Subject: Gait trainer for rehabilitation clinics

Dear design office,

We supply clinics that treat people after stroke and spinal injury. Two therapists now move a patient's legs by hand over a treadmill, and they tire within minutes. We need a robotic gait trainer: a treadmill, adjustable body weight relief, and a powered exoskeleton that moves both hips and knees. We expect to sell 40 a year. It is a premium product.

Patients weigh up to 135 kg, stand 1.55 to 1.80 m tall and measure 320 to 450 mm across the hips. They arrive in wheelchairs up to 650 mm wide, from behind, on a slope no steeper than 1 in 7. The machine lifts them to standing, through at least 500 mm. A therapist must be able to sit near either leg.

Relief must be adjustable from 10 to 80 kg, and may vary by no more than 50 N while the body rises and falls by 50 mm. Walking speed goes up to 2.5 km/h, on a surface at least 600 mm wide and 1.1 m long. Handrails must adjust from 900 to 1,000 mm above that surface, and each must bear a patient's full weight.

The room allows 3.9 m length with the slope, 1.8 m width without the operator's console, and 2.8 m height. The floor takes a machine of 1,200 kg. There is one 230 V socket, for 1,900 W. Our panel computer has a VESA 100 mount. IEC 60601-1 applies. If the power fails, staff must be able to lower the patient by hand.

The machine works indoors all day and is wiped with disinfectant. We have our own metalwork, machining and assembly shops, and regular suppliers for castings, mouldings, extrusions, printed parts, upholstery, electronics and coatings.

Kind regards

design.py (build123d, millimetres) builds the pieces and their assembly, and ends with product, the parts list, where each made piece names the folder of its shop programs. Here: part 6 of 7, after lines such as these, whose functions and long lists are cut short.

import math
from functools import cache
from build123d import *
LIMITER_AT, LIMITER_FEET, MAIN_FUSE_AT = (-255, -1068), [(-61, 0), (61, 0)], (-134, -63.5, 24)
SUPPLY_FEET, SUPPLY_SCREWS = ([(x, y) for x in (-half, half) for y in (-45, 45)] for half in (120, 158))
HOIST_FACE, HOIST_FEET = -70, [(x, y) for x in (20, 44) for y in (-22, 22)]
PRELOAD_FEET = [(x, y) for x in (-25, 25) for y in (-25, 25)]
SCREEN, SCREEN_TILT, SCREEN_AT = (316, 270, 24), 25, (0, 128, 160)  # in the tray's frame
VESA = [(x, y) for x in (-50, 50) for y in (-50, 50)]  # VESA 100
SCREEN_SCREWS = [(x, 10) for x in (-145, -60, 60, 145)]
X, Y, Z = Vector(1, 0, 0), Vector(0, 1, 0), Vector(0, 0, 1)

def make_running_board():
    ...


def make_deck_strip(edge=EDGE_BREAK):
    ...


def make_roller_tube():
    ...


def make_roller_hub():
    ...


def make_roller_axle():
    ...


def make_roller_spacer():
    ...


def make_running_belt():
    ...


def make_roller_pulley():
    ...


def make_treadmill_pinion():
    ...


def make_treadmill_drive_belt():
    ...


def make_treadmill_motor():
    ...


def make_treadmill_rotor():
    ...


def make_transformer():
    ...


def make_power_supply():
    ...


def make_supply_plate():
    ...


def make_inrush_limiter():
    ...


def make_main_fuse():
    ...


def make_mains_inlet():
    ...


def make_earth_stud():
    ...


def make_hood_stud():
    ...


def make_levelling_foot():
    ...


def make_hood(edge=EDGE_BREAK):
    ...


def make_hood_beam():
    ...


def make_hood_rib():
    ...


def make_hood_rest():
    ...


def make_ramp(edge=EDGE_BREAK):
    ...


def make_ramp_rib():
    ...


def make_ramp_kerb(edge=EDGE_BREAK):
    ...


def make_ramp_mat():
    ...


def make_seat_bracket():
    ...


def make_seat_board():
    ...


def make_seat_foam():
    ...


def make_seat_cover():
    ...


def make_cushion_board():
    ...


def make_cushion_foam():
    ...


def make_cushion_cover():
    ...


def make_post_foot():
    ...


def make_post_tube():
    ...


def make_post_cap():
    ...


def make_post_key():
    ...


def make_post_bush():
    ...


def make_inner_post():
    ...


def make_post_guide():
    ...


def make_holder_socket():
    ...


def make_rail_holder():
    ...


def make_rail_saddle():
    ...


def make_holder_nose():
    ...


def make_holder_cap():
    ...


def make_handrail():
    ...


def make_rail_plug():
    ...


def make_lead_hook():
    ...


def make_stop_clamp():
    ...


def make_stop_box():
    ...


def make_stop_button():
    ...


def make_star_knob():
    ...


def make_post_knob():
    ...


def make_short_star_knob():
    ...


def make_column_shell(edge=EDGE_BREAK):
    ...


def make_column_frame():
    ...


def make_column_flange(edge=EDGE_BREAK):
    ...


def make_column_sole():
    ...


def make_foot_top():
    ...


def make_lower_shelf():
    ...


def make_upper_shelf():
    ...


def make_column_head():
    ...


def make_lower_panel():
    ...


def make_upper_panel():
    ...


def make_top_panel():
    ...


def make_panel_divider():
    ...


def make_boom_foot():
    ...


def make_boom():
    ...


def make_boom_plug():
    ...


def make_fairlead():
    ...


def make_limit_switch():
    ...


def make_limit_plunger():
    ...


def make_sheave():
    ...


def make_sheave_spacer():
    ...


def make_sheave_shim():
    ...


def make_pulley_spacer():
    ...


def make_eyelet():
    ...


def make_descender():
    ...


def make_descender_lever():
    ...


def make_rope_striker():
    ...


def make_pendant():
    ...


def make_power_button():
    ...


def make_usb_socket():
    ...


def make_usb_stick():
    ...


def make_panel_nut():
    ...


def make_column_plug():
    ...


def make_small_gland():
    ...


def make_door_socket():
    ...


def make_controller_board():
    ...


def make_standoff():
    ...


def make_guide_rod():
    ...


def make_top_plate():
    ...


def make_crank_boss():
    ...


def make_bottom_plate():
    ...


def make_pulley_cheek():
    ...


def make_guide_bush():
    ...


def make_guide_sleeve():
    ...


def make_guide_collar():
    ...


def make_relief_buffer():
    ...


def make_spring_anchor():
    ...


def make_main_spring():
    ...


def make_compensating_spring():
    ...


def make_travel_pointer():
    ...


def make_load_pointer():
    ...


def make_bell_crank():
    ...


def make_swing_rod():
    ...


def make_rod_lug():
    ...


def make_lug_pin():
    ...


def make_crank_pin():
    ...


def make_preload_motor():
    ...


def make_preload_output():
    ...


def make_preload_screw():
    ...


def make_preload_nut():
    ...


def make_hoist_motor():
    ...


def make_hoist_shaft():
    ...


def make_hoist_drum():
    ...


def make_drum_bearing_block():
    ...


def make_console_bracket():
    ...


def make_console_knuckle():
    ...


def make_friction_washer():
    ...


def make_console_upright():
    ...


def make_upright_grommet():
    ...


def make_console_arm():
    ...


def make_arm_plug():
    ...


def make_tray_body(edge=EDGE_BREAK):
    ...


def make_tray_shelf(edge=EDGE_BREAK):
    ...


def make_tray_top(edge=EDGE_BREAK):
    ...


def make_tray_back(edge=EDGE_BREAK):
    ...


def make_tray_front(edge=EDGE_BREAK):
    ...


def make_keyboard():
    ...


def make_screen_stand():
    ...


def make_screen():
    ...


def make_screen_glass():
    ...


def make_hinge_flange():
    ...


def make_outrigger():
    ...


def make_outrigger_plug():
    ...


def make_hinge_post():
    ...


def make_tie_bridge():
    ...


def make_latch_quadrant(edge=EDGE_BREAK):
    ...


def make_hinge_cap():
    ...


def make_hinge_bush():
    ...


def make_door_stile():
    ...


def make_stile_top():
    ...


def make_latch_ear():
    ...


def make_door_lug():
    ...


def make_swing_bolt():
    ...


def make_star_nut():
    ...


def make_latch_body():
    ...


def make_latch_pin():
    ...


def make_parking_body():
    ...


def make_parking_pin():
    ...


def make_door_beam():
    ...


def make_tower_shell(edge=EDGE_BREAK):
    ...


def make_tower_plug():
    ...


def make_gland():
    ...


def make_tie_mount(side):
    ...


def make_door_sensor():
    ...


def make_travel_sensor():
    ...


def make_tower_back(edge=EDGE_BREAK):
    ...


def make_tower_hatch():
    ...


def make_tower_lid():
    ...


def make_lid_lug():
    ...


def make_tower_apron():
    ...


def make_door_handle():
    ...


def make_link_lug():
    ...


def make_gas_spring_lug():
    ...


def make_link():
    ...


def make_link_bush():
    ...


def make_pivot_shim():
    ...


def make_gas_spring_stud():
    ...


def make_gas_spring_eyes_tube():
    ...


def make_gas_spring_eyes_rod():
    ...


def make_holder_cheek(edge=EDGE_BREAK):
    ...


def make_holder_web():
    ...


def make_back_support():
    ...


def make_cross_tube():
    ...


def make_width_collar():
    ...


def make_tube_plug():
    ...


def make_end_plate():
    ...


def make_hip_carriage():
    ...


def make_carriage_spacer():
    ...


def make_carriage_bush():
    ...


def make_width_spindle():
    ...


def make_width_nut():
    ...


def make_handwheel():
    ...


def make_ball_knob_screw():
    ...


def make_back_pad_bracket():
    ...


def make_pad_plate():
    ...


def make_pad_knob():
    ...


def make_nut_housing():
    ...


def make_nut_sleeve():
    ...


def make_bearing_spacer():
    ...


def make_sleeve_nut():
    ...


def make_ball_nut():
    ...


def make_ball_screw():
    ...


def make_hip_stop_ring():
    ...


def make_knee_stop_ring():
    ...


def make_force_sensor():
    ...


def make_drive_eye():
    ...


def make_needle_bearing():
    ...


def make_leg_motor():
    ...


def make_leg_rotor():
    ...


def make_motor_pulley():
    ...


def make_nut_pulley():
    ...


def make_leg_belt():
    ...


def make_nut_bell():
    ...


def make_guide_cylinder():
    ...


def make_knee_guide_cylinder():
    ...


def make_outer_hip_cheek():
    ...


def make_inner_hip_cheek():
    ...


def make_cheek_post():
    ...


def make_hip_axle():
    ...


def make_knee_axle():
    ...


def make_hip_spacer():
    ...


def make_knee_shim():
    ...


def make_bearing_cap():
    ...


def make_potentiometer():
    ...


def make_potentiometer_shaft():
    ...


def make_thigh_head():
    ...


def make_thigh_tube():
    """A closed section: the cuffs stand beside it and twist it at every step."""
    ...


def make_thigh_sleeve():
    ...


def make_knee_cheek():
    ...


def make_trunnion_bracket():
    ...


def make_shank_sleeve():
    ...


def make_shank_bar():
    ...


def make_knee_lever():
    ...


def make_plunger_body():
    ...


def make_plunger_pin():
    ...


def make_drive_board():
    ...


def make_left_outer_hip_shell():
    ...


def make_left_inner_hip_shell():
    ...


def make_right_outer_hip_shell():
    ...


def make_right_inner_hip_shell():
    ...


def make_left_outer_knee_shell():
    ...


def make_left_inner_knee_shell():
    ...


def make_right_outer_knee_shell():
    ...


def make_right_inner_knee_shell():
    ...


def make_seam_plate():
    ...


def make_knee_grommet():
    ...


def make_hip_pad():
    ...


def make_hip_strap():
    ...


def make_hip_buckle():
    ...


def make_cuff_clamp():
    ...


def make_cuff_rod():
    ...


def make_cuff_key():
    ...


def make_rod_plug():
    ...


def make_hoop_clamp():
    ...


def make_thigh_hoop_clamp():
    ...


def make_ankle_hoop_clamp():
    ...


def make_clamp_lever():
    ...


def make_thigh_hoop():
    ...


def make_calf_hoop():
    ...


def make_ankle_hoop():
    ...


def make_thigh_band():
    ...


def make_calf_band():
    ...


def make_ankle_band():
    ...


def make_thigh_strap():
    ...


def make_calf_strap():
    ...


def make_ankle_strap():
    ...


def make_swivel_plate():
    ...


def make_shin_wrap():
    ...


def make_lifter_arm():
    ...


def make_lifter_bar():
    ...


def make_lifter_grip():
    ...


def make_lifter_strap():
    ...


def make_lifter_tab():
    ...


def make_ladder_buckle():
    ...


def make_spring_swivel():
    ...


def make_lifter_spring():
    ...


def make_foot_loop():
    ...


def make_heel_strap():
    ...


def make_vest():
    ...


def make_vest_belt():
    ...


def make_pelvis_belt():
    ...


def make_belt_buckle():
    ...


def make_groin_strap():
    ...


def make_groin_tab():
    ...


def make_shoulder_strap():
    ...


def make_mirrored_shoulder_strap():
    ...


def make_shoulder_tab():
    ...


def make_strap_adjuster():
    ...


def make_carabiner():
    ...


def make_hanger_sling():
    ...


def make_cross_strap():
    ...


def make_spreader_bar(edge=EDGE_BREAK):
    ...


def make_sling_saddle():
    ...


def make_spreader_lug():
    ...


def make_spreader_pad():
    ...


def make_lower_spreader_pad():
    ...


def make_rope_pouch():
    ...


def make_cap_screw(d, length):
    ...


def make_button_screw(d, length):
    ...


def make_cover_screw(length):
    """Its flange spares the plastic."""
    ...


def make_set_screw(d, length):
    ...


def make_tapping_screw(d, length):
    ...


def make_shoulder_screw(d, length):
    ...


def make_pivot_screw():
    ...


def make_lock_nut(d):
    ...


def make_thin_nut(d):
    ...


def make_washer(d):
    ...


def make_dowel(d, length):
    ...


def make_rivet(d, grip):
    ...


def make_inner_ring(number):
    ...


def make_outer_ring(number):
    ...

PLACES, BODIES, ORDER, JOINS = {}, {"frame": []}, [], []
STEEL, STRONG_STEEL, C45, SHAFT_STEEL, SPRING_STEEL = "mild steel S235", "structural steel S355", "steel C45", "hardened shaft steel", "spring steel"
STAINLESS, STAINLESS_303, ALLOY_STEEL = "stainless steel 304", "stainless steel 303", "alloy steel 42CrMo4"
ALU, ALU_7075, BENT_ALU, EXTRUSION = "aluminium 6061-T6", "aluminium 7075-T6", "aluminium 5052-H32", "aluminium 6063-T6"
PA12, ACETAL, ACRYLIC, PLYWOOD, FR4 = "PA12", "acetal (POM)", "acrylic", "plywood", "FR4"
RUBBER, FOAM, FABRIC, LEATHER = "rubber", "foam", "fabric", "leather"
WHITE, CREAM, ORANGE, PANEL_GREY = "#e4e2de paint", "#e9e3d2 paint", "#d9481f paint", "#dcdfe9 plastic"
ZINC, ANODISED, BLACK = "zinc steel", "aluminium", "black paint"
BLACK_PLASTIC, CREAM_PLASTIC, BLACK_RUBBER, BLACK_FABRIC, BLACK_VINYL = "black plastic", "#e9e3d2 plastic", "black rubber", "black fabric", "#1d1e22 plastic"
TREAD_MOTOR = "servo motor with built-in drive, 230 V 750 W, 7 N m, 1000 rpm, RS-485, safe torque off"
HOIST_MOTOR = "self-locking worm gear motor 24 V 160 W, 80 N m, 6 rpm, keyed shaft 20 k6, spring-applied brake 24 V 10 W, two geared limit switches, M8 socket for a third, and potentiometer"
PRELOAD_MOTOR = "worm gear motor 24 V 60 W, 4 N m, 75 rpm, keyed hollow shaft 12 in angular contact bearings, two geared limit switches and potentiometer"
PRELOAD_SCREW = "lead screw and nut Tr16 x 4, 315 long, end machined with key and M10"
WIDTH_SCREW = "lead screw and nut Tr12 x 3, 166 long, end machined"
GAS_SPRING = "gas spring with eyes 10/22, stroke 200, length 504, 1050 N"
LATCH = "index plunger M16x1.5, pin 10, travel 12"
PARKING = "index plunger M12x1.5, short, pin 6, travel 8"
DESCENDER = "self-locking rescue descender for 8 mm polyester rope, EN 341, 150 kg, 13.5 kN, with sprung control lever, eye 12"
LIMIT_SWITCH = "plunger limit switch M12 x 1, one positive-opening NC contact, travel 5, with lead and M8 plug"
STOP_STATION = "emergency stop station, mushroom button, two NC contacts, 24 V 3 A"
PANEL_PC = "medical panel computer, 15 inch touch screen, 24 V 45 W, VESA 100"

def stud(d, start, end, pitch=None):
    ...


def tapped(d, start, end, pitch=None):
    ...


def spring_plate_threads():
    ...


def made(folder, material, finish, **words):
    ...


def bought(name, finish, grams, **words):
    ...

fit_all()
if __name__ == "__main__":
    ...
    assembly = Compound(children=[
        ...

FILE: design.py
        *[place * make_levelling_foot() for place in PLACES["Levelling foot"]],  # Levelling foot
        *[place * make_thin_nut(16) for place in PLACES["Thin nut M16"]],  # Thin nut M16
        *[place * make_column_shell() for place in PLACES["Column shell"]],  # Column shell
        *[place * make_column_sole() for place in PLACES["Column sole"]],  # Column sole
        *[place * make_lower_shelf() for place in PLACES["Lower shelf"]],  # Lower shelf
        *[place * make_upper_shelf() for place in PLACES["Upper shelf"]],  # Upper shelf
        *[place * make_column_head() for place in PLACES["Column head"]],  # Column head
        *[place * make_rod_lug() for place in PLACES["Rod lug"]],  # Rod lug
        *[place * make_lug_pin() for place in PLACES["Lug pin"]],  # Lug pin
        *[place * make_column_flange() for place in PLACES["Column flange"]],  # Column flange
        *[place * make_foot_top() for place in PLACES["Foot top"]],  # Foot top
        *[place * make_column_frame() for place in PLACES["Column frame"]],  # Column frame
        *[place * make_console_bracket() for place in PLACES["Console bracket"]],  # Console bracket
        *[place * make_power_button() for place in PLACES["Power button"]],  # Power button
        *[place * make_panel_nut() for place in PLACES["Panel nut"]],  # Panel nut
        *[place * make_column_plug() for place in PLACES["Column plug"]],  # Column plug
        *[place * make_usb_socket() for place in PLACES["USB socket"]],  # USB socket
        *[place * make_cap_screw(12, 25) for place in PLACES["Cap screw M12x25"]],  # Cap screw M12x25
        *[place * make_cap_screw(12, 35) for place in PLACES["Cap screw M12x35"]],  # Cap screw M12x35
        *[place * make_roller_tube() for place in PLACES["Roller tube"]],  # Roller tube
        *[place * make_roller_hub() for place in PLACES["Roller hub"]],  # Roller hub
        *[place * make_roller_axle() for place in PLACES["Roller axle"]],  # Roller axle
        *[place * make_outer_ring(6205) for place in PLACES["Outer ring 6205"]],  # Outer ring 6205
        *[place * make_inner_ring(6205) for place in PLACES["Inner ring 6205"]],  # Inner ring 6205
        *[place * make_roller_spacer() for place in PLACES["Roller spacer"]],  # Roller spacer
        *[place * make_roller_pulley() for place in PLACES["Roller pulley"]],  # Roller pulley
        *[place * make_cap_screw(8, 50) for place in PLACES["Cap screw M8x50"]],  # Cap screw M8x50
        *[place * make_treadmill_motor() for place in PLACES["Treadmill motor"]],  # Treadmill motor
        *[place * make_treadmill_rotor() for place in PLACES["Treadmill rotor"]],  # Treadmill rotor
        *[place * make_cap_screw(6, 16) for place in PLACES["Cap screw M6x16"]],  # Cap screw M6x16
        *[place * make_treadmill_pinion() for place in PLACES["Treadmill pinion"]],  # Treadmill pinion
        *[place * make_treadmill_drive_belt() for place in PLACES["Treadmill drive belt"]],  # Treadmill drive belt
        *[place * make_cap_screw(8, 40) for place in PLACES["Cap screw M8x40"]],  # Cap screw M8x40
        *[place * make_cap_screw(8, 80) for place in PLACES["Cap screw M8x80"]],  # Cap screw M8x80
        *[place * make_running_board() for place in PLACES["Running board"]],  # Running board
        *[place * make_running_belt() for place in PLACES["Running belt"]],  # Running belt
        *[place * make_cap_screw(6, 80) for place in PLACES["Cap screw M6x80"]],  # Cap screw M6x80
        *[place * make_deck_strip() for place in PLACES["Deck strip"]],  # Deck strip
        *[place * make_button_screw(8, 35) for place in PLACES["Button screw M8x35"]],  # Button screw M8x35
        *[place * make_button_screw(8, 30) for place in PLACES["Button screw M8x30"]],  # Button screw M8x30
        *[place * make_button_screw(10, 35) for place in PLACES["Button screw M10x35"]],  # Button screw M10x35
        *[place * make_transformer() for place in PLACES["Transformer"]],  # Transformer
        *[place * make_washer(12) for place in PLACES["Washer M12"]],  # Washer M12
        *[place * make_cap_screw(12, 120) for place in PLACES["Cap screw M12x120"]],  # Cap screw M12x120
        *[place * make_cap_screw(10, 25) for place in PLACES["Cap screw M10x25"]],  # Cap screw M10x25
        *[place * make_power_supply() for place in PLACES["Power supply"]],  # Power supply
        *[place * make_supply_plate() for place in PLACES["Supply plate"]],  # Supply plate
        *[place * make_inrush_limiter() for place in PLACES["Inrush limiter"]],  # Inrush limiter
        *[place * make_main_fuse() for place in PLACES["Main fuse"]],  # Main fuse
        *[place * make_mains_inlet() for place in PLACES["Mains inlet"]],  # Mains inlet
        *[place * make_button_screw(3, 8) for place in PLACES["Button screw M3x8"]],  # Button screw M3x8
        *[place * make_earth_stud() for place in PLACES["Earth stud"]],  # Earth stud
        *[place * make_tie_mount(19) for place in PLACES["Tie mount"]],  # Tie mount
        *[place * make_tie_mount(28) for place in PLACES["Large tie mount"]],  # Large tie mount
        *[place * make_travel_sensor() for place in PLACES["Travel sensor"]],  # Travel sensor
        *[place * make_cap_screw(3, 25) for place in PLACES["Cap screw M3x25"]],  # Cap screw M3x25
        *[place * make_preload_motor() for place in PLACES["Preload motor"]],  # Preload motor
        *[place * make_preload_output() for place in PLACES["Preload output"]],  # Preload output
        *[place * make_cap_screw(6, 25) for place in PLACES["Cap screw M6x25"]],  # Cap screw M6x25
        *[place * make_hoist_motor() for place in PLACES["Hoist motor"]],  # Hoist motor
        *[place * make_hoist_shaft() for place in PLACES["Hoist shaft"]],  # Hoist shaft
        *[place * make_hoist_drum() for place in PLACES["Hoist drum"]],  # Hoist drum
        *[place * make_drum_bearing_block() for place in PLACES["Drum bearing block"]],  # Drum bearing block
        *[place * make_cap_screw(8, 25) for place in PLACES["Cap screw M8x25"]],  # Cap screw M8x25
        *[place * make_cap_screw(6, 30) for place in PLACES["Cap screw M6x30"]],  # Cap screw M6x30
        *[place * make_bottom_plate() for place in PLACES["Bottom plate"]],  # Bottom plate
        *[place * make_preload_nut() for place in PLACES["Preload nut"]],  # Preload nut
        *[place * make_preload_screw() for place in PLACES["Preload screw"]],  # Preload screw
        *[place * make_guide_bush() for place in PLACES["Guide bush"]],  # Guide bush
        *[place * make_guide_sleeve() for place in PLACES["Guide sleeve"]],  # Guide sleeve
        *[place * make_spring_anchor() for place in PLACES["Spring anchor"]],  # Spring anchor
        *[place * make_load_pointer() for place in PLACES["Load pointer"]],  # Load pointer
        *[place * make_top_plate() for place in PLACES["Top plate"]],  # Top plate
        *[place * make_pulley_cheek() for place in PLACES["Pulley cheek"]],  # Pulley cheek
        *[place * make_crank_boss() for place in PLACES["Crank boss"]],  # Crank boss
        *[place * make_sheave() for place in PLACES["Sheave"]],  # Sheave
        *[place * make_outer_ring(6201) for place in PLACES["Outer ring 6201"]],  # Outer ring 6201
        *[place * make_inner_ring(6201) for place in PLACES["Inner ring 6201"]],  # Inner ring 6201
        *[place * make_pulley_spacer() for place in PLACES["Pulley spacer"]],  # Pulley spacer
        *[place * make_shoulder_screw(12, 30) for place in PLACES["Shoulder screw 12x30"]],  # Shoulder screw 12x30
        *[place * make_shoulder_screw(12, 40) for place in PLACES["Shoulder screw 12x40"]],  # Shoulder screw 12x40
        *[place * make_lock_nut(10) for place in PLACES["Lock nut M10"]],  # Lock nut M10
        *[place * make_travel_pointer() for place in PLACES["Travel pointer"]],  # Travel pointer
        *[place * make_main_spring() for place in PLACES["Main spring"]],  # Main spring
        *[place * make_guide_collar() for place in PLACES["Guide collar"]],  # Guide collar
        *[place * make_relief_buffer() for place in PLACES["Relief buffer"]],  # Relief buffer
        *[place * make_guide_rod() for place in PLACES["Guide rod"]],  # Guide rod
        *[place * make_set_screw(6, 8) for place in PLACES["Set screw M6x8"]],  # Set screw M6x8
        *[place * make_set_screw(6, 10) for place in PLACES["Set screw M6x10"]],  # Set screw M6x10
        *[place * make_bell_crank() for place in PLACES["Bell crank"]],  # Bell crank
        *[place * make_crank_pin() for place in PLACES["Crank pin"]],  # Crank pin
        *[place * make_needle_bearing() for place in PLACES["Needle bearing"]],  # Needle bearing
        *[place * make_pivot_screw() for place in PLACES["Pivot screw"]],  # Pivot screw
        *[place * make_swing_rod() for place in PLACES["Swing rod"]],  # Swing rod
        *[place * make_compensating_spring() for place in PLACES["Compensating spring"]],  # Compensating spring
        *[place * make_boom_foot() for place in PLACES["Boom foot"]],  # Boom foot
        *[place * make_boom() for place in PLACES["Boom"]],  # Boom

        *[place * make_sheave_spacer() for place in PLACES["Sheave spacer"]],  # Sheave spacer
        *[place * make_sheave_shim() for place in PLACES["Sheave shim"]],  # Sheave shim
        *[place * make_shoulder_screw(12, 80) for place in PLACES["Shoulder screw 12x80"]],  # Shoulder screw 12x80
        *[place * make_boom_plug() for place in PLACES["Boom plug"]],  # Boom plug
        *[place * make_fairlead() for place in PLACES["Fairlead"]],  # Fairlead
        *[place * make_limit_switch() for place in PLACES["Limit switch"]],  # Limit switch
        *[place * make_limit_plunger() for place in PLACES["Limit plunger"]],  # Limit plunger
        *[place * make_button_screw(4, 16) for place in PLACES["Button screw M4x16"]],  # Button screw M4x16
        *[place * make_cap_screw(12, 30) for place in PLACES["Cap screw M12x30"]],  # Cap screw M12x30
        *[place * make_standoff() for place in PLACES["Standoff"]],  # Standoff
        *[place * make_controller_board() for place in PLACES["Controller board"]],  # Controller board
        *[place * make_cap_screw(3, 6) for place in PLACES["Cap screw M3x6"]],  # Cap screw M3x6
        *[place * make_small_gland() for place in PLACES["Small gland"]],  # Small gland
        *[place * make_door_socket() for place in PLACES["Door socket"]],  # Door socket
        *[place * make_usb_stick() for place in PLACES["USB stick"]],  # USB stick
        *[place * make_eyelet() for place in PLACES["Eyelet"]],  # Eyelet
        *[place * make_pendant() for place in PLACES["Pendant"]],  # Pendant
        *[place * make_console_knuckle() for place in PLACES["Console knuckle"]],  # Console knuckle
        *[place * make_console_upright() for place in PLACES["Console upright"]],  # Console upright
        *[place * make_upright_grommet() for place in PLACES["Upright grommet"]],  # Upright grommet
        *[place * make_console_arm() for place in PLACES["Console arm"]],  # Console arm
        *[place * make_tray_top() for place in PLACES["Tray top"]],  # Tray top
        *[place * make_tray_body() for place in PLACES["Tray body"]],  # Tray body
        *[place * make_tray_shelf() for place in PLACES["Tray shelf"]],  # Tray shelf
        *[place * make_tray_back() for place in PLACES["Tray back"]],  # Tray back
        *[place * make_tray_front() for place in PLACES["Tray front"]],  # Tray front
        *[place * make_screen_stand() for place in PLACES["Screen stand"]],  # Screen stand
        *[place * make_arm_plug() for place in PLACES["Arm plug"]],  # Arm plug
        *[place * make_screen() for place in PLACES["Screen"]],  # Screen
        *[place * make_screen_glass() for place in PLACES["Screen glass"]],  # Screen glass
        *[place * make_cap_screw(4, 10) for place in PLACES["Cap screw M4x10"]],  # Cap screw M4x10
        *[place * make_keyboard() for place in PLACES["Keyboard"]],  # Keyboard
        *[place * make_friction_washer() for place in PLACES["Friction washer"]],  # Friction washer
        *[place * make_dowel(6, 24) for place in PLACES["Dowel 6x24"]],  # Dowel 6x24
        *[place * make_cap_screw(12, 90) for place in PLACES["Cap screw M12x90"]],  # Cap screw M12x90
        *[place * make_lock_nut(12) for place in PLACES["Lock nut M12"]],  # Lock nut M12
        *[place * make_ramp() for place in PLACES["Ramp"]],  # Ramp
        *[place * make_ramp_rib() for place in PLACES["Ramp rib"]],  # Ramp rib
        *[place * make_ramp_kerb() for place in PLACES["Ramp kerb"]],  # Ramp kerb
        *[place * make_ramp_mat() for place in PLACES["Ramp mat"]],  # Ramp mat
        *[place * make_button_screw(6, 16) for place in PLACES["Button screw M6x16"]],  # Button screw M6x16
        *[place * make_hinge_flange() for place in PLACES["Hinge flange"]],  # Hinge flange
        *[place * make_outrigger() for place in PLACES["Outrigger"]],  # Outrigger
        *[place * make_outrigger_plug() for place in PLACES["Outrigger plug"]],  # Outrigger plug
        *[place * make_hinge_post() for place in PLACES["Hinge post"]],  # Hinge post
        *[place * make_tie_bridge() for place in PLACES["Tie bridge"]],  # Tie bridge
        *[place * make_latch_quadrant() for place in PLACES["Latch quadrant"]],  # Latch quadrant
        *[place * make_dowel(12, 32) for place in PLACES["Dowel 12x32"]],  # Dowel 12x32
        *[place * make_door_sensor() for place in PLACES["Door sensor"]],  # Door sensor
        *[place * make_gland() for place in PLACES["Gland"]],  # Gland
        *[place * make_door_stile() for place in PLACES["Door stile"]],  # Door stile
        *[place * make_stile_top() for place in PLACES["Stile top"]],  # Stile top
        *[place * make_latch_ear() for place in PLACES["Latch ear"]],  # Latch ear
        *[place * make_door_lug() for place in PLACES["Door lug"]],  # Door lug
        *[place * make_swing_bolt() for place in PLACES["Swing bolt"]],  # Swing bolt
        *[place * make_star_nut() for place in PLACES["Star nut"]],  # Star nut
        *[place * make_door_beam() for place in PLACES["Door beam"]],  # Door beam
        *[place * make_tower_shell() for place in PLACES["Tower shell"]],  # Tower shell
        *[place * make_link_lug() for place in PLACES["Link lug"]],  # Link lug
        *[place * make_gas_spring_lug() for place in PLACES["Gas spring lug"]],  # Gas spring lug
        *[place * make_tower_back() for place in PLACES["Tower back"]],  # Tower back
        *[place * make_tower_hatch() for place in PLACES["Tower hatch"]],  # Tower hatch
        *[place * make_tower_lid() for place in PLACES["Tower lid"]],  # Tower lid
        *[place * make_lid_lug() for place in PLACES["Lid lug"]],  # Lid lug
        *[place * make_hinge_bush() for place in PLACES["Hinge bush"]],  # Hinge bush
        *[place * make_latch_body() for place in PLACES["Latch body"]],  # Latch body
        *[place * make_latch_pin() for place in PLACES["Latch pin"]],  # Latch pin
        *[place * make_parking_body() for place in PLACES["Parking body"]],  # Parking body
        *[place * make_parking_pin() for place in PLACES["Parking pin"]],  # Parking pin
        *[place * make_tower_apron() for place in PLACES["Tower apron"]],  # Tower apron
        *[place * make_washer(5) for place in PLACES["Washer M5"]],  # Washer M5
        *[place * make_cover_screw(10) for place in PLACES["Cover screw M4x10"]],  # Cover screw M4x10
        *[place * make_cover_screw(8) for place in PLACES["Cover screw M4x8"]],  # Cover screw M4x8
        *[place * make_button_screw(5, 12) for place in PLACES["Button screw M5x12"]],  # Button screw M5x12
        *[place * make_door_handle() for place in PLACES["Door handle"]],  # Door handle
        *[place * make_cap_screw(5, 16) for place in PLACES["Cap screw M5x16"]],  # Cap screw M5x16
        *[place * make_hinge_cap() for place in PLACES["Hinge cap"]],  # Hinge cap
        *[place * make_link() for place in PLACES["Link"]],  # Link
        *[place * make_link_bush() for place in PLACES["Link bush"]],  # Link bush
        *[place * make_pivot_shim() for place in PLACES["Pivot shim"]],  # Pivot shim
        *[place * make_shoulder_screw(16, 80) for place in PLACES["Shoulder screw 16x80"]],  # Shoulder screw 16x80
        *[place * make_tower_plug() for place in PLACES["Tower plug"]],  # Tower plug
        *[place * make_holder_web() for place in PLACES["Holder web"]],  # Holder web
        *[place * make_holder_cheek() for place in PLACES["Holder cheek"]],  # Holder cheek
        *[place * make_cap_screw(6, 20) for place in PLACES["Cap screw M6x20"]],  # Cap screw M6x20
        *[place * make_gas_spring_stud() for place in PLACES["Gas spring stud"]],  # Gas spring stud
        *[place * make_washer(10) for place in PLACES["Washer M10"]],  # Washer M10
        *[place * make_cap_screw(10, 16) for place in PLACES["Cap screw M10x16"]],  # Cap screw M10x16
        *[place * make_plunger_body() for place in PLACES["Plunger body"]],  # Plunger body
        *[place * make_plunger_pin() for place in PLACES["Plunger pin"]],  # Plunger pin
        *[place * make_gas_spring_eyes_tube() for place in PLACES["Gas spring tube"]],  # Gas spring tube
        *[place * make_gas_spring_eyes_rod() for place in PLACES["Gas spring rod"]],  # Gas spring rod
        *[place * make_shoulder_screw(8, 12) for place in PLACES["Shoulder screw 8x12"]],  # Shoulder screw 8x12
        *[place * make_back_support() for place in PLACES["Back support"]],  # Back support
        *[place * make_dowel(10, 80) for place in PLACES["Dowel 10x80"]],  # Dowel 10x80
        *[place * make_dowel(8, 20) for place in PLACES["Dowel 8x20"]],  # Dowel 8x20
        *[place * make_short_star_knob() for place in PLACES["Short star knob"]],  # Short star knob
        *[place * make_cross_tube() for place in PLACES["Cross tube"]],  # Cross tube
        *[place * make_width_collar() for place in PLACES["Width collar"]],  # Width collar
        *[place * make_hip_carriage() for place in PLACES["Hip carriage"]],  # Hip carriage
        *[place * make_carriage_spacer() for place in PLACES["Carriage spacer"]],  # Carriage spacer
        *[place * make_carriage_bush() for place in PLACES["Carriage bush"]],  # Carriage bush
        *[place * make_width_nut() for place in PLACES["Width nut"]],  # Width nut
        *[place * make_width_spindle() for place in PLACES["Width spindle"]],  # Width spindle
        *[place * make_end_plate() for place in PLACES["End plate"]],  # End plate
        *[place * make_tube_plug() for place in PLACES["Tube plug"]],  # Tube plug
        *[place * make_set_screw(8, 10) for place in PLACES["Set screw M8x10"]],  # Set screw M8x10
        *[place * make_ball_knob_screw() for place in PLACES["Ball knob screw"]],  # Ball knob screw
        *[place * make_cushion_board() for place in PLACES["Cushion board"]],  # Cushion board
        *[place * make_cushion_foam() for place in PLACES["Cushion foam"]],  # Cushion foam
        *[place * make_cushion_cover() for place in PLACES["Cushion cover"]],  # Cushion cover
        *[place * make_back_pad_bracket() for place in PLACES["Back pad bracket"]],  # Back pad bracket
        *[place * make_pad_plate() for place in PLACES["Pad plate"]],  # Pad plate
        *[place * make_pad_knob() for place in PLACES["Pad knob"]],  # Pad knob
        *[place * make_inner_hip_cheek() for place in PLACES["Inner hip cheek"]],  # Inner hip cheek
        *[place * make_outer_ring(6002) for place in PLACES["Outer ring 6002"]],  # Outer ring 6002
        *[place * make_inner_ring(6002) for place in PLACES["Inner ring 6002"]],  # Inner ring 6002
        *[place * make_cheek_post() for place in PLACES["Cheek post"]],  # Cheek post
        *[place * make_button_screw(6, 20) for place in PLACES["Button screw M6x20"]],  # Button screw M6x20
        *[place * make_drive_board() for place in PLACES["Drive board"]],  # Drive board
        *[place * make_thigh_head() for place in PLACES["Thigh head"]],  # Thigh head
        *[place * make_hip_axle() for place in PLACES["Hip axle"]],  # Hip axle
        *[place * make_button_screw(4, 10) for place in PLACES["Button screw M4x10"]],  # Button screw M4x10
        *[place * make_hip_spacer() for place in PLACES["Hip spacer"]],  # Hip spacer
        *[place * make_thigh_tube() for place in PLACES["Thigh tube"]],  # Thigh tube
        *[place * make_dowel(5, 24) for place in PLACES["Dowel 5x24"]],  # Dowel 5x24
        *[place * make_dowel(5, 28) for place in PLACES["Dowel 5x28"]],  # Dowel 5x28
        *[place * make_nut_housing() for place in PLACES["Nut housing"]],  # Nut housing
        *[place * make_outer_ring(6004) for place in PLACES["Outer ring 6004"]],  # Outer ring 6004
        *[place * make_inner_ring(6004) for place in PLACES["Inner ring 6004"]],  # Inner ring 6004
        *[place * make_leg_motor() for place in PLACES["Leg motor"]],  # Leg motor
        *[place * make_leg_rotor() for place in PLACES["Leg rotor"]],  # Leg rotor
        *[place * make_button_screw(3, 10) for place in PLACES["Button screw M3x10"]],  # Button screw M3x10
        *[place * make_nut_sleeve() for place in PLACES["Nut sleeve"]],  # Nut sleeve
        *[place * make_bearing_spacer() for place in PLACES["Bearing spacer"]],  # Bearing spacer
        *[place * make_sleeve_nut() for place in PLACES["Sleeve nut"]],  # Sleeve nut
        *[place * make_nut_pulley() for place in PLACES["Nut pulley"]],  # Nut pulley
        *[place * make_motor_pulley() for place in PLACES["Motor pulley"]],  # Motor pulley
        *[place * make_leg_belt() for place in PLACES["Leg belt"]],  # Leg belt
        *[place * make_ball_nut() for place in PLACES["Ball nut"]],  # Ball nut
        *[place * make_ball_screw() for place in PLACES["Ball screw"]],  # Ball screw
        *[place * make_nut_bell() for place in PLACES["Nut bell"]],  # Nut bell
        *[place * make_cap_screw(4, 30) for place in PLACES["Cap screw M4x30"]],  # Cap screw M4x30
        *[place * make_guide_cylinder() for place in PLACES["Guide cylinder"]],  # Guide cylinder
        *[place * make_knee_guide_cylinder() for place in PLACES["Knee guide cylinder"]],  # Knee guide cylinder
        *[place * make_hip_stop_ring() for place in PLACES["Hip stop ring"]],  # Hip stop ring
        *[place * make_force_sensor() for place in PLACES["Force sensor"]],  # Force sensor
        *[place * make_drive_eye() for place in PLACES["Drive eye"]],  # Drive eye
        *[place * make_dowel(10, 28) for place in PLACES["Dowel 10x28"]],  # Dowel 10x28
        *[place * make_outer_hip_cheek() for place in PLACES["Outer hip cheek"]],  # Outer hip cheek
        *[place * make_bearing_cap() for place in PLACES["Bearing cap"]],  # Bearing cap
        *[place * make_potentiometer() for place in PLACES["Potentiometer"]],  # Potentiometer
        *[place * make_potentiometer_shaft() for place in PLACES["Potentiometer shaft"]],  # Potentiometer shaft
        *[place * make_thigh_sleeve() for place in PLACES["Thigh sleeve"]],  # Thigh sleeve
        *[place * make_button_screw(5, 14) for place in PLACES["Button screw M5x14"]],  # Button screw M5x14
        *[place * make_shank_sleeve() for place in PLACES["Shank sleeve"]],  # Shank sleeve
        *[place * make_knee_axle() for place in PLACES["Knee axle"]],  # Knee axle
        *[place * make_set_screw(6, 12) for place in PLACES["Set screw M6x12"]],  # Set screw M6x12
        *[place * make_knee_shim() for place in PLACES["Knee shim"]],  # Knee shim
        *[place * make_knee_lever() for place in PLACES["Knee lever"]],  # Knee lever
        *[place * make_button_screw(6, 25) for place in PLACES["Button screw M6x25"]],  # Button screw M6x25
        *[place * make_shank_bar() for place in PLACES["Shank bar"]],  # Shank bar
        *[place * make_button_screw(5, 16) for place in PLACES["Button screw M5x16"]],  # Button screw M5x16
        *[place * make_knee_cheek() for place in PLACES["Knee cheek"]],  # Knee cheek
        *[place * make_trunnion_bracket() for place in PLACES["Trunnion bracket"]],  # Trunnion bracket
        *[place * make_button_screw(6, 35) for place in PLACES["Button screw M6x35"]],  # Button screw M6x35
        *[place * make_knee_stop_ring() for place in PLACES["Knee stop ring"]],  # Knee stop ring
        *[place * make_right_inner_hip_shell() for place in PLACES["Right inner hip shell"]],  # Right inner hip shell
        *[place * make_button_screw(4, 12) for place in PLACES["Button screw M4x12"]],  # Button screw M4x12
        *[place * make_right_inner_knee_shell() for place in PLACES["Right inner knee shell"]],  # Right inner knee shell
        *[place * make_hip_pad() for place in PLACES["Hip pad"]],  # Hip pad
        *[place * make_hip_strap() for place in PLACES["Hip strap"]],  # Hip strap
        *[place * make_hip_buckle() for place in PLACES["Hip buckle"]],  # Hip buckle
        *[place * make_washer(6) for place in PLACES["Washer M6"]],  # Washer M6
        *[place * make_belt_buckle() for place in PLACES["Belt buckle"]],  # Belt buckle
        *[place * make_tapping_screw(2.9, 9.5) for place in PLACES["Tapping screw 2.9x9.5"]],  # Tapping screw 2.9x9.5
        *[place * make_seam_plate() for place in PLACES["Seam plate"]],  # Seam plate
        *[place * make_button_screw(4, 8) for place in PLACES["Button screw M4x8"]],  # Button screw M4x8
        *[place * make_knee_grommet() for place in PLACES["Knee grommet"]],  # Knee grommet
        *[place * make_left_inner_hip_shell() for place in PLACES["Left inner hip shell"]],  # Left inner hip shell
        *[place * make_left_inner_knee_shell() for place in PLACES["Left inner knee shell"]],  # Left inner knee shell
        *[place * make_right_outer_hip_shell() for place in PLACES["Right outer hip shell"]],  # Right outer hip shell
        *[place * make_right_outer_knee_shell() for place in PLACES["Right outer knee shell"]],  # Right outer knee shell
        *[place * make_handwheel() for place in PLACES["Handwheel"]],  # Handwheel
        *[place * make_dowel(4, 24) for place in PLACES["Dowel 4x24"]],  # Dowel 4x24
        *[place * make_cuff_clamp() for place in PLACES["Cuff clamp"]],  # Cuff clamp
        *[place * make_cap_screw(5, 20) for place in PLACES["Cap screw M5x20"]],  # Cap screw M5x20
        *[place * make_thigh_hoop() for place in PLACES["Thigh hoop"]],  # Thigh hoop
        *[place * make_swivel_plate() for place in PLACES["Swivel plate"]],  # Swivel plate
        *[place * make_rivet(4, 8) for place in PLACES["Rivet 4x8"]],  # Rivet 4x8
        *[place * make_hoop_clamp() for place in PLACES["Hoop clamp"]],  # Hoop clamp
        *[place * make_thigh_hoop_clamp() for place in PLACES["Thigh hoop clamp"]],  # Thigh hoop clamp
        *[place * make_ankle_hoop_clamp() for place in PLACES["Ankle hoop clamp"]],  # Ankle hoop clamp
        *[place * make_thigh_band() for place in PLACES["Thigh band"]],  # Thigh band
        *[place * make_cuff_rod() for place in PLACES["Cuff rod"]],  # Cuff rod
        *[place * make_cuff_key() for place in PLACES["Cuff key"]],  # Cuff key
        *[place * make_rod_plug() for place in PLACES["Rod plug"]],  # Rod plug
        *[place * make_clamp_lever() for place in PLACES["Clamp lever"]],  # Clamp lever
        *[place * make_calf_hoop() for place in PLACES["Calf hoop"]],  # Calf hoop
        *[place * make_calf_band() for place in PLACES["Calf band"]],  # Calf band
        *[place * make_ankle_hoop() for place in PLACES["Ankle hoop"]],  # Ankle hoop
        *[place * make_ankle_band() for place in PLACES["Ankle band"]],  # Ankle band
        *[place * make_thigh_strap() for place in PLACES["Thigh strap"]],  # Thigh strap
        *[place * make_calf_strap() for place in PLACES["Calf strap"]],  # Calf strap
        *[place * make_ankle_strap() for place in PLACES["Ankle strap"]],  # Ankle strap
        *[place * make_shin_wrap() for place in PLACES["Shin wrap"]],  # Shin wrap
        *[place * make_lifter_arm() for place in PLACES["Lifter arm"]],  # Lifter arm
        *[place * make_lifter_bar() for place in PLACES["Lifter bar"]],  # Lifter bar
        *[place * make_lifter_grip() for place in PLACES["Lifter grip"]],  # Lifter grip
        *[place * make_lifter_spring() for place in PLACES["Lifter spring"]],  # Lifter spring
        *[place * make_spring_swivel() for place in PLACES["Spring swivel"]],  # Spring swivel
        *[place * make_lifter_strap() for place in PLACES["Lifter strap"]],  # Lifter strap
        *[place * make_lifter_tab() for place in PLACES["Lifter tab"]],  # Lifter tab
        *[place * make_ladder_buckle() for place in PLACES["Ladder buckle"]],  # Ladder buckle
        *[place * make_foot_loop() for place in PLACES["Foot loop"]],  # Foot loop
        *[place * make_heel_strap() for place in PLACES["Heel strap"]],  # Heel strap
        *[place * make_left_outer_hip_shell() for place in PLACES["Left outer hip shell"]],  # Left outer hip shell
        *[place * make_left_outer_knee_shell() for place in PLACES["Left outer knee shell"]],  # Left outer knee shell
        *[place * make_post_foot() for place in PLACES["Post foot"]],  # Post foot
        *[place * make_post_tube() for place in PLACES["Post tube"]],  # Post tube
        *[place * make_button_screw(8, 12) for place in PLACES["Button screw M8x12"]],  # Button screw M8x12
        *[place * make_post_cap() for place in PLACES["Post cap"]],  # Post cap
        *[place * make_post_key() for place in PLACES["Post key"]],  # Post key
        *[place * make_post_bush() for place in PLACES["Post bush"]],  # Post bush
        *[place * make_rail_holder() for place in PLACES["Rail holder"]],  # Rail holder
        *[place * make_rail_saddle() for place in PLACES["Rail saddle"]],  # Rail saddle
        *[place * make_holder_nose() for place in PLACES["Holder nose"]],  # Holder nose
        *[place * make_holder_cap() for place in PLACES["Holder cap"]],  # Holder cap
        *[place * make_holder_socket() for place in PLACES["Holder socket"]],  # Holder socket
        *[place * make_inner_post() for place in PLACES["Inner post"]],  # Inner post
        *[place * make_post_guide() for place in PLACES["Post guide"]],  # Post guide
        *[place * make_dowel(6, 45) for place in PLACES["Dowel 6x45"]],  # Dowel 6x45
        *[place * make_post_knob() for place in PLACES["Post knob"]],  # Post knob
        *[place * make_stop_clamp() for place in PLACES["Stop clamp"]],  # Stop clamp
        *[place * make_handrail() for place in PLACES["Handrail"]],  # Handrail
        *[place * make_rail_plug() for place in PLACES["Rail plug"]],  # Rail plug
        *[place * make_star_knob() for place in PLACES["Star knob"]],  # Star knob
        *[place * make_stop_box() for place in PLACES["Stop box"]],  # Stop box
        *[place * make_stop_button() for place in PLACES["Stop button"]],  # Stop button
        *[place * make_lead_hook() for place in PLACES["Lead hook"]],  # Lead hook
        *[place * make_spreader_bar() for place in PLACES["Spreader bar"]],  # Spreader bar
        *[place * make_sling_saddle() for place in PLACES["Sling saddle"]],  # Sling saddle
        *[place * make_spreader_lug() for place in PLACES["Spreader lug"]],  # Spreader lug
        *[place * make_descender() for place in PLACES["Descender"]],  # Descender
        *[place * make_descender_lever() for place in PLACES["Descender lever"]],  # Descender lever
        *[place * make_rope_striker() for place in PLACES["Rope striker"]],  # Rope striker
        *[place * make_spreader_pad() for place in PLACES["Spreader pad"]],  # Spreader pad
        *[place * make_lower_spreader_pad() for place in PLACES["Lower spreader pad"]],  # Lower spreader pad
        *[place * make_rope_pouch() for place in PLACES["Rope pouch"]],  # Rope pouch
        *[place * make_vest() for place in PLACES["Vest"]],  # Vest
        *[place * make_vest_belt() for place in PLACES["Vest belt"]],  # Vest belt
        *[place * make_pelvis_belt() for place in PLACES["Pelvis belt"]],  # Pelvis belt
        *[place * make_groin_strap() for place in PLACES["Groin strap"]],  # Groin strap
        *[place * make_groin_tab() for place in PLACES["Groin tab"]],  # Groin tab
        *[place * make_carabiner() for place in PLACES["Carabiner"]],  # Carabiner
        *[place * make_shoulder_strap() for place in PLACES["Shoulder strap"]],  # Shoulder strap
        *[place * make_mirrored_shoulder_strap() for place in PLACES["Mirrored shoulder strap"]],  # Mirrored shoulder strap
        *[place * make_shoulder_tab() for place in PLACES["Shoulder tab"]],  # Shoulder tab
        *[place * make_strap_adjuster() for place in PLACES["Strap adjuster"]],  # Strap adjuster
        *[place * make_hanger_sling() for place in PLACES["Hanger sling"]],  # Hanger sling
        *[place * make_cross_strap() for place in PLACES["Cross strap"]],  # Cross strap
        *[place * make_lower_panel() for place in PLACES["Lower panel"]],  # Lower panel
        *[place * make_upper_panel() for place in PLACES["Upper panel"]],  # Upper panel
        *[place * make_top_panel() for place in PLACES["Top panel"]],  # Top panel
        *[place * make_panel_divider() for place in PLACES["Panel divider"]],  # Panel divider
        *[place * make_hood() for place in PLACES["Hood"]],  # Hood
        *[place * make_hood_beam() for place in PLACES["Hood beam"]],  # Hood beam
        *[place * make_hood_rib() for place in PLACES["Hood rib"]],  # Hood rib
        *[place * make_hood_rest() for place in PLACES["Hood rest"]],  # Hood rest
        *[place * make_hood_stud() for place in PLACES["Hood stud"]],  # Hood stud
        *[place * make_seat_board() for place in PLACES["Seat board"]],  # Seat board
        *[place * make_seat_foam() for place in PLACES["Seat foam"]],  # Seat foam
        *[place * make_seat_cover() for place in PLACES["Seat cover"]],  # Seat cover
        *[place * make_seat_bracket() for place in PLACES["Seat bracket"]],  # Seat bracket
        *[place * make_tapping_screw(4.2, 19) for place in PLACES["Tapping screw 4.2x19"]],  # Tapping screw 4.2x19
        *[place * make_cap_screw(8, 20) for place in PLACES["Cap screw M8x20"]],  # Cap screw M8x20
    ])

    product = {
        "name": "Robotic gait trainer",
        "yearly": 40,
        "pieces": {
            "Left side tube": made("left_side_tube", STEEL, WHITE),
            "Right side tube": made("right_side_tube", STEEL, WHITE),
            "Loom grommet": bought("rubber grommet for a 28 mm hole in 10 mm plate, bore 22", BLACK_RUBBER, 6, material="rubber"),
            "Cross member": made("cross_member", STEEL, WHITE),
            "Post member": made("post_member", STEEL, WHITE),
            "Rear tie": made("rear_tie", STEEL, WHITE),
            "Post block": made("post_block", STEEL, WHITE),
            "Foot boss": made("foot_boss", STEEL, WHITE),
            "Screw boss": made("screw_boss", STEEL, WHITE),
            "Floor pan": made("floor_pan", STEEL, WHITE),
            "Rear wall": made("rear_wall", STEEL, WHITE),
            "Front wall": made("front_wall", STEEL, WHITE),
            "Side tube cap": made("side_tube_cap", STEEL, WHITE),
            "Ledge": made("ledge", STEEL, WHITE),
            "Deck rail": made("deck_rail", STEEL, WHITE),
            "Running board": made("running_board", PLYWOOD, "plywood"),
            "Deck strip": made("deck_strip", STRONG_STEEL, WHITE),
            "Roller tube": made("roller_tube", STEEL, ZINC),
            "Roller hub": made("roller_hub", STEEL, ZINC),
            "Roller axle": made("roller_axle", C45, "blackened steel"),
            "Roller spacer": made("roller_spacer", STEEL, ZINC),
            "Running belt": bought("treadmill running belt 670 x 3000 x 3, endless", BLACK_RUBBER, 7000, material="rubber"),
            "Roller pulley": bought("timing pulley HTD 5M, 80 teeth, 25 mm belt, bore 70", "aluminium", 660),
            "Treadmill pinion": bought("timing pulley HTD 5M, 20 teeth, 25 mm belt, bore 14, keyed", "steel", 140),
            "Treadmill drive belt": bought("timing belt HTD 800-5M, 25 wide", BLACK_RUBBER, 75, material="rubber", flexible=True),
            "Treadmill motor": bought(TREAD_MOTOR, BLACK, 11000),
            "Treadmill rotor": bought(TREAD_MOTOR, "steel", 120),
            "Transformer": bought("medical toroidal isolation transformer 230 V 2000 VA, potted, centre hole 13, with thermal fuse", BLACK_PLASTIC, 17000),
            "Power supply": bought("enclosed medical power supply 230 V to 24 V 1600 W with fan and braking clamp", "aluminium", 2100, threads=[tapped(4, (*p, 0), (*p, 7)) for p in SUPPLY_FEET] + [tapped(6, MAIN_FUSE_AT, Vector(MAIN_FUSE_AT) + Y * 10)]),
            "Supply plate": made("supply_plate", STEEL, ZINC),
            "Inrush limiter": bought("inrush current limiter 230 V 16 A, with bypass relay and thermal fuse", "grey plastic", 140),
            "Main fuse": bought("slow fuse 50 A 58 V in a terminal-mount holder, stud M6", BLACK_PLASTIC, 35, threads=[stud(6, (0, 0, 0), (0, 0, -8))]),
            "Mains inlet": bought("IEC C14 inlet with two-pole switch, 10 A fuses and medical mains filter", BLACK_PLASTIC, 120),
            "Earth stud": bought("earthing stud M6 with its nuts and serrated washers", "brass", 12, threads=[stud(6, (0, 0, 0), (0, 0, -6))]),
            "Hood stud": bought("weld stud M6 with its nuts and serrated washers, for earthing", "steel", 12, material=STEEL),
            "Levelling foot": bought("levelling foot M16, base 70, 10 kN", ZINC, 300, threads=[stud(16, (0, 0, 20), (0, 0, 75))]),
            "Hood": made("hood", STRONG_STEEL, WHITE),
            "Hood beam": made("hood_beam", STEEL, WHITE),
            "Hood rib": made("hood_rib", STEEL, WHITE),
            "Hood rest": made("hood_rest", STEEL, WHITE),
            "Ramp": made("ramp", STRONG_STEEL, WHITE),
            "Ramp rib": made("ramp_rib", STEEL, WHITE),
            "Ramp kerb": made("ramp_kerb", STEEL, WHITE),
            "Ramp mat": made("ramp_mat", RUBBER, "dark grey rubber"),
            "Seat bracket": made("seat_bracket", STEEL, ORANGE),
            "Seat board": made("seat_board", PLYWOOD, "plywood"),
            "Seat foam": made("seat_foam", FOAM, "grey foam"),
            "Seat cover": made("seat_cover", LEATHER, BLACK_VINYL),
            "Cushion board": made("cushion_board", PLYWOOD, "plywood"),
            "Cushion foam": made("cushion_foam", FOAM, "grey foam"),
            "Cushion cover": made("cushion_cover", LEATHER, BLACK_VINYL),
            "Post foot": made("post_foot", ALU, ANODISED),
            "Post tube": made("post_tube", STEEL, WHITE),
            "Post cap": made("post_cap", ALU, ANODISED),
            "Post key": bought("parallel key DIN 6885 B, 10 x 8 x 45", "steel", 28, material="steel"),
            "Post bush": bought("PTFE-lined composite bush ISO 3547, 50 x 55 x 20", "bronze", 60),
            "Inner post": made("inner_post", STAINLESS, "stainless steel"),
            "Post guide": made("post_guide", ACETAL, "white plastic"),
            "Holder socket": made("holder_socket", STEEL, WHITE),
            "Rail holder": made("rail_holder", STEEL, WHITE),
            "Rail saddle": made("rail_saddle", STEEL, WHITE),
            "Holder nose": made("holder_nose", STEEL, WHITE),
            "Holder cap": made("holder_cap", STEEL, WHITE),
            "Handrail": made("handrail", STRONG_STEEL, BLACK),
            "Rail plug": bought("ribbed plug for round tube 40 x 3", BLACK_PLASTIC, 8),
            "Lead hook": made("lead_hook", STEEL, BLACK),
            "Stop clamp": made("stop_clamp", ALU, "#b3202a paint"),
            "Stop box": bought(STOP_STATION, BLACK_PLASTIC, 160, threads=[stud(8, (0, 0, 0), (0, 0, -10))]),
            "Stop button": bought(STOP_STATION, "#d0281e plastic", 20),
            "Star knob": bought("star knob 50, stud M12 x 46 with dog point 8.5 as ISO 4028", BLACK_PLASTIC, 62, threads=[stud(12, (0, 0, 0), (0, 0, -40))]),
            "Post knob": bought("clamping knob with sprung index pin 8, M20 x 1.5", BLACK_PLASTIC, 110, threads=[stud(20, (0, 0, 0), (0, 0, -22), 1.5)]),
            "Short star knob": bought("star knob 50, stud M8 x 25", BLACK_PLASTIC, 36, threads=[stud(8, (0, 0, 0), (0, 0, -25))]),
            "Column shell": made("column_shell", STEEL, WHITE),
            "Column frame": made("column_frame", STEEL, WHITE),
            "Column flange": made("column_flange", STEEL, WHITE),
            "Column sole": made("column_sole", STEEL, WHITE),
            "Foot top": made("foot_top", STEEL, WHITE),
            "Lower shelf": made("lower_shelf", STEEL, WHITE),
            "Upper shelf": made("upper_shelf", STEEL, WHITE),
            "Column head": made("column_head", STEEL, WHITE),
            "Lower panel": made("lower_panel", ACRYLIC, PANEL_GREY),
            "Upper panel": made("upper_panel", ACRYLIC, PANEL_GREY),
            "Top panel": made("top_panel", ACRYLIC, PANEL_GREY),
            "Panel divider": made("panel_divider", STEEL, WHITE),
            "Boom foot": made("boom_foot", STEEL, WHITE),
            "Boom": made("boom", STEEL, WHITE),
            "Boom plug": bought("ribbed plug for tube 120 x 80", "white plastic", 60),
            "Fairlead": made("fairlead", ACETAL, BLACK_PLASTIC),
            "Limit switch": bought(LIMIT_SWITCH, "chrome", 35, threads=[stud(12, (0, 0, 0), (0, 0, -16), 1)]),
            "Limit plunger": bought(LIMIT_SWITCH, "steel", 2),
            "Sheave": made("sheave", ALU, "aluminium"),
            "Sheave spacer": made("sheave_spacer", ALU, "aluminium"),
            "Sheave shim": bought("shim ring DIN 988, 12 x 18 x 2", "steel", 2),
            "Pulley spacer": made("pulley_spacer", ALU, "aluminium"),
            "Eyelet": bought("eye bolt M5, stainless", "stainless steel", 10, threads=[stud(5, (0, 0, 0), (0, 0, -8))]),
            "Descender": bought(DESCENDER, "aluminium", 260),
            "Descender lever": bought(DESCENDER, "#d0281e paint", 30),
            "Rope striker": made("rope_striker", ALU, ANODISED),
            "Pendant": bought("hand control, six buttons, 24 V, with a magnet in its back and a coiled lead", "light grey plastic", 150),
            "Power button": bought("stainless push button 19 mm, 24 V", "stainless steel", 25, threads=[stud(19, (0, 0, 0), (0, 0, -28), 1)]),
            "USB socket": bought("USB-A panel socket 19 mm", BLACK_PLASTIC, 15, threads=[stud(19, (0, 0, 0), (0, 0, -28), 1)]),
            "USB stick": bought("USB memory stick on a short lead with an angled plug", BLACK_PLASTIC, 22),
            "Panel nut": bought("knurled panel nut M19 x 1", "chrome", 4, threads=[tapped(19, (0, 0, 4), (0, 0, 0), 1)]),
            "Column plug": bought("ribbed dome plug for a 19.5 mm hole", BLACK_PLASTIC, 2),
            "Small gland": bought("nylon cable gland M16 x 1.5 with an insert for two cables", BLACK_PLASTIC, 7, threads=[stud(16, (0, 0, 0), (0, 0, -8), 1.5)]),
            "Door socket": bought("M23 hybrid panel socket, 4 power contacts 28 A and 8 signal contacts, thread M25 x 1.5, with leads", "chrome", 70, threads=[stud(25, (0, 0, 0), (0, 0, -8), 1.5)]),
            "Controller board": made("controller_board", FR4, "green"),
            "Standoff": bought("hexagon standoff M3 x 6, male and female", "brass", 1.5, threads=[stud(3, (0, 0, 0), (0, 0, -5)), tapped(3, (0, 0, 6), (0, 0, 1))]),
            "Guide rod": made("guide_rod", SHAFT_STEEL, "chrome"),
            "Top plate": made("top_plate", STEEL, ZINC, threads=spring_plate_threads()),
            "Crank boss": made("crank_boss", STEEL, ZINC),
            "Bottom plate": made("bottom_plate", STEEL, ZINC, threads=spring_plate_threads()),
            "Pulley cheek": made("pulley_cheek", STEEL, ZINC),
            "Guide bush": bought("compact linear ball bearing KH1630, 16 x 24 x 30", "steel", 28),
            "Guide sleeve": made("guide_sleeve", STEEL, ZINC),
            "Guide collar": made("guide_collar", C45, "blackened steel"),
            "Relief buffer": bought("polyurethane spring, 90 Shore A, 32 x 16.5 x 16", "#c8641e rubber", 12, material="rubber"),
            "Spring anchor": made("spring_anchor", C45, ZINC, threads=[stud(10, (0, 0, -3), (0, 0, -18))]),
            "Main spring": made("main_spring", SPRING_STEEL, "steel"),
            "Compensating spring": made("compensating_spring", SPRING_STEEL, "steel"),
            "Travel pointer": made("travel_pointer", STEEL, ORANGE),
            "Load pointer": made("load_pointer", STEEL, ORANGE),
            "Bell crank": made("bell_crank", STEEL, ZINC),
            "Swing rod": made("swing_rod", STEEL, ZINC),
            "Rod lug": made("rod_lug", STEEL, WHITE),
            "Lug pin": made("lug_pin", STEEL, WHITE),
            "Crank pin": made("crank_pin", STEEL, ZINC),
            "Preload motor": bought(PRELOAD_MOTOR, "grey paint", 1700, threads=[tapped(6, (*p, 0), (*p, -12)) for p in PRELOAD_FEET]),
            "Preload output": bought(PRELOAD_MOTOR, "steel", 85),
            "Preload screw": bought(PRELOAD_SCREW, "steel", 510, threads=[stud(10, (0, 0, -54), (0, 0, -69))]),
            "Preload nut": bought(PRELOAD_SCREW, "bronze", 90),
            "Hoist motor": bought(HOIST_MOTOR, "grey paint", 6000, threads=[tapped(8, (*p, -65), (*p, -49)) for p in HOIST_FEET]),
            "Hoist shaft": bought(HOIST_MOTOR, "steel", 300),
            "Hoist drum": made("hoist_drum", ALU, "aluminium"),
            "Drum bearing block": made("drum_bearing_block", ALU, "aluminium"),
            "Console bracket": made("console_bracket", STEEL, WHITE),
            "Console knuckle": made("console_knuckle", STEEL, WHITE),
            "Friction washer": bought("friction washer of cotton phenolic laminate, 13 x 36 x 3", "dark grey plastic", 4),

            "Console upright": made("console_upright", STEEL, WHITE),
            "Cover screw M4x8": bought("flanged button head screw ISO 7380-2 M4 x 8, stainless", "stainless steel", 1.4, threads=[stud(4, (0, 0, 0), (0, 0, -8))]),
            "Cover screw M4x10": bought("flanged button head screw ISO 7380-2 M4 x 10, stainless", "stainless steel", 1.6, threads=[stud(4, (0, 0, 0), (0, 0, -10))]),
            "Upright grommet": bought("oval rubber membrane grommet for a 14 x 42 slot in 3 mm sheet", BLACK_RUBBER, 5, material="rubber"),
            "Console arm": made("console_arm", STEEL, WHITE),
            "Arm plug": bought("ribbed plug for tube 40 x 40", "white plastic", 8),
            "Tray body": made("tray_body", STEEL, WHITE),
            "Tray shelf": made("tray_shelf", STEEL, WHITE),
            "Tray top": made("tray_top", STEEL, WHITE),
            "Tray back": made("tray_back", STEEL, WHITE),
            "Tray front": made("tray_front", STEEL, WHITE),
            "Keyboard": bought("flat medical keyboard, cordless, 306 x 150", "white plastic", 550),
            "Screen stand": made("screen_stand", STEEL, WHITE),
            "Screen": bought(PANEL_PC, "white plastic", 2900, threads=[tapped(4, (*p, 0), (*p, 8)) for p in VESA] + [tapped(3, (x, -SCREEN[1] / 2, z), (x, 9 - SCREEN[1] / 2, z)) for x, z in SCREEN_SCREWS]),
            "Screen glass": bought(PANEL_PC, "#7d84a0 plastic", 250),
            "Hinge flange": made("hinge_flange", STEEL, WHITE),
            "Outrigger": made("outrigger", STEEL, WHITE),
            "Outrigger plug": bought("ribbed plug for square tube 200 x 200 x 10", "white plastic", 230),
            "Hinge post": made("hinge_post", STEEL, WHITE),
            "Tie bridge": made("tie_bridge", STEEL, WHITE),
            "Latch quadrant": made("latch_quadrant", STEEL, WHITE),
            "Hinge cap": made("hinge_cap", STEEL, WHITE),
            "Hinge bush": bought("flanged bronze bush 60 x 70 x 20", "bronze", 260),
            "Door stile": made("door_stile", STEEL, CREAM),
            "Stile top": made("stile_top", STEEL, CREAM),
            "Latch ear": made("latch_ear", STEEL, CREAM),
            "Door lug": made("door_lug", STEEL, CREAM),
            "Swing bolt": bought("eye bolt DIN 444 LB, M12 x 80", ZINC, 90, threads=[stud(12, (0, 80, 0), (0, 36, 0))]),
            "Star nut": bought("star knob 50 with a steel hub, threaded through M12", BLACK_PLASTIC, 60, threads=[tapped(12, (0, 0, 0), (0, 0, 24))]),
            "Latch body": bought(LATCH, ZINC, 29, threads=[stud(16, (0, 0, 0), (0, 0, -19), 1.5)]),
            "Latch pin": bought(LATCH, "#d0281e plastic", 45),
            "Parking body": bought(PARKING, ZINC, 13, threads=[stud(12, (0, 0, 0), (0, 0, -8), 1.5)]),
            "Parking pin": bought(PARKING, BLACK_PLASTIC, 16),
            "Door beam": made("door_beam", STEEL, CREAM),
            "Tower shell": made("tower_shell", STEEL, CREAM),
            "Tower plug": bought("snap-in hole plug 26 mm, for a 5 mm wall", CREAM_PLASTIC, 2, material="PA6"),
            "Gland": bought("brass cable gland M25 x 1.5 with a multiple insert", "chrome", 60, threads=[stud(25, (0, 0, 0), (0, 0, -8), 1.5)]),
            "Tie mount": bought("self-adhesive cable tie mount 19 x 19", "white plastic", 0.8, material="PA6"),
            "Large tie mount": bought("self-adhesive cable tie mount 28 x 28", "white plastic", 1.5, material="PA6"),
            "Door sensor": bought("inductive proximity switch M8 x 1, 24 V, PNP, with M8 plug and lock nut", "chrome", 12, threads=[stud(8, (0, 0, 0), (0, 0, -18.5), 1)]),
            "Travel sensor": bought("inductive proximity switch, block 30 x 26 x 12, range 6, 24 V, PNP, with lead", "#e0b020 plastic", 18),
            "Tower back": made("tower_back", STEEL, CREAM),
            "Tower hatch": made("tower_hatch", STEEL, CREAM),
            "Tower lid": made("tower_lid", STEEL, CREAM),
            "Lid lug": made("lid_lug", STEEL, CREAM),
            "Tower apron": made("tower_apron", PA12, CREAM),
            "Door handle": bought("bow handle, 140 between its holes", BLACK_PLASTIC, 70),
            "Link lug": made("link_lug", STEEL, CREAM),
            "Gas spring lug": made("gas_spring_lug", STEEL, CREAM),
            "Link": made("link", STEEL, CREAM),
            "Link bush": bought("flanged composite bush ISO 3547, 16 x 18 x 12", "bronze", 7),
            "Pivot shim": bought("shim ring DIN 988, 16 x 22 x 1.5", "steel", 2),
            "Gas spring stud": made("gas_spring_stud", C45, ZINC),
            "Gas spring tube": bought(GAS_SPRING, BLACK, 178, material=STEEL),
            "Gas spring rod": bought(GAS_SPRING, "chrome", 144, material="steel C35"),
            "Holder cheek": made("holder_cheek", ALU, ANODISED),
            "Holder web": made("holder_web", ALU, ANODISED),
            "Back support": made("back_support", ALU, ANODISED),
            "Cross tube": made("cross_tube", ALU, ANODISED),
            "Width collar": bought("set collar 25 x 40 x 12, aluminium", "aluminium", 24, threads=[tapped(6, (20, 0, 0), (12.5, 0, 0))]),
            "Tube plug": bought("ribbed plug for round tube 25 x 4", BLACK_PLASTIC, 3),
            "End plate": made("end_plate", ALU, ANODISED),
            "Hip carriage": made("hip_carriage", ALU, ANODISED),
            "Carriage spacer": made("carriage_spacer", ALU, ANODISED),
            "Carriage bush": bought("dry-running polymer sleeve bearing 25 x 28 x 20", "dark grey plastic", 4, material=ACETAL),
            "Width spindle": bought(WIDTH_SCREW, "steel", 170),
            "Width nut": bought(WIDTH_SCREW, "bronze", 65),
            "Handwheel": bought("spoked handwheel 80 with revolving handle, bore 10, cross-pinned", BLACK_PLASTIC, 110),
            "Ball knob screw": bought("ball knob 34 on a stud M8 x 45", BLACK_PLASTIC, 40, threads=[stud(8, (0, 0, 0), (0, 0, 20))]),
            "Back pad bracket": made("back_pad_bracket", STRONG_STEEL, ZINC),
            "Pad plate": made("pad_plate", ALU, ANODISED),
            "Pad knob": bought("star knob 50, stud M8 x 15", BLACK_PLASTIC, 32, threads=[stud(8, (0, 0, 0), (0, 0, -15))]),
            "Nut housing": made("nut_housing", ALU, ANODISED),
            "Nut sleeve": made("nut_sleeve", C45, "blackened steel"),
            "Bearing spacer": made("bearing_spacer", C45, "blackened steel"),
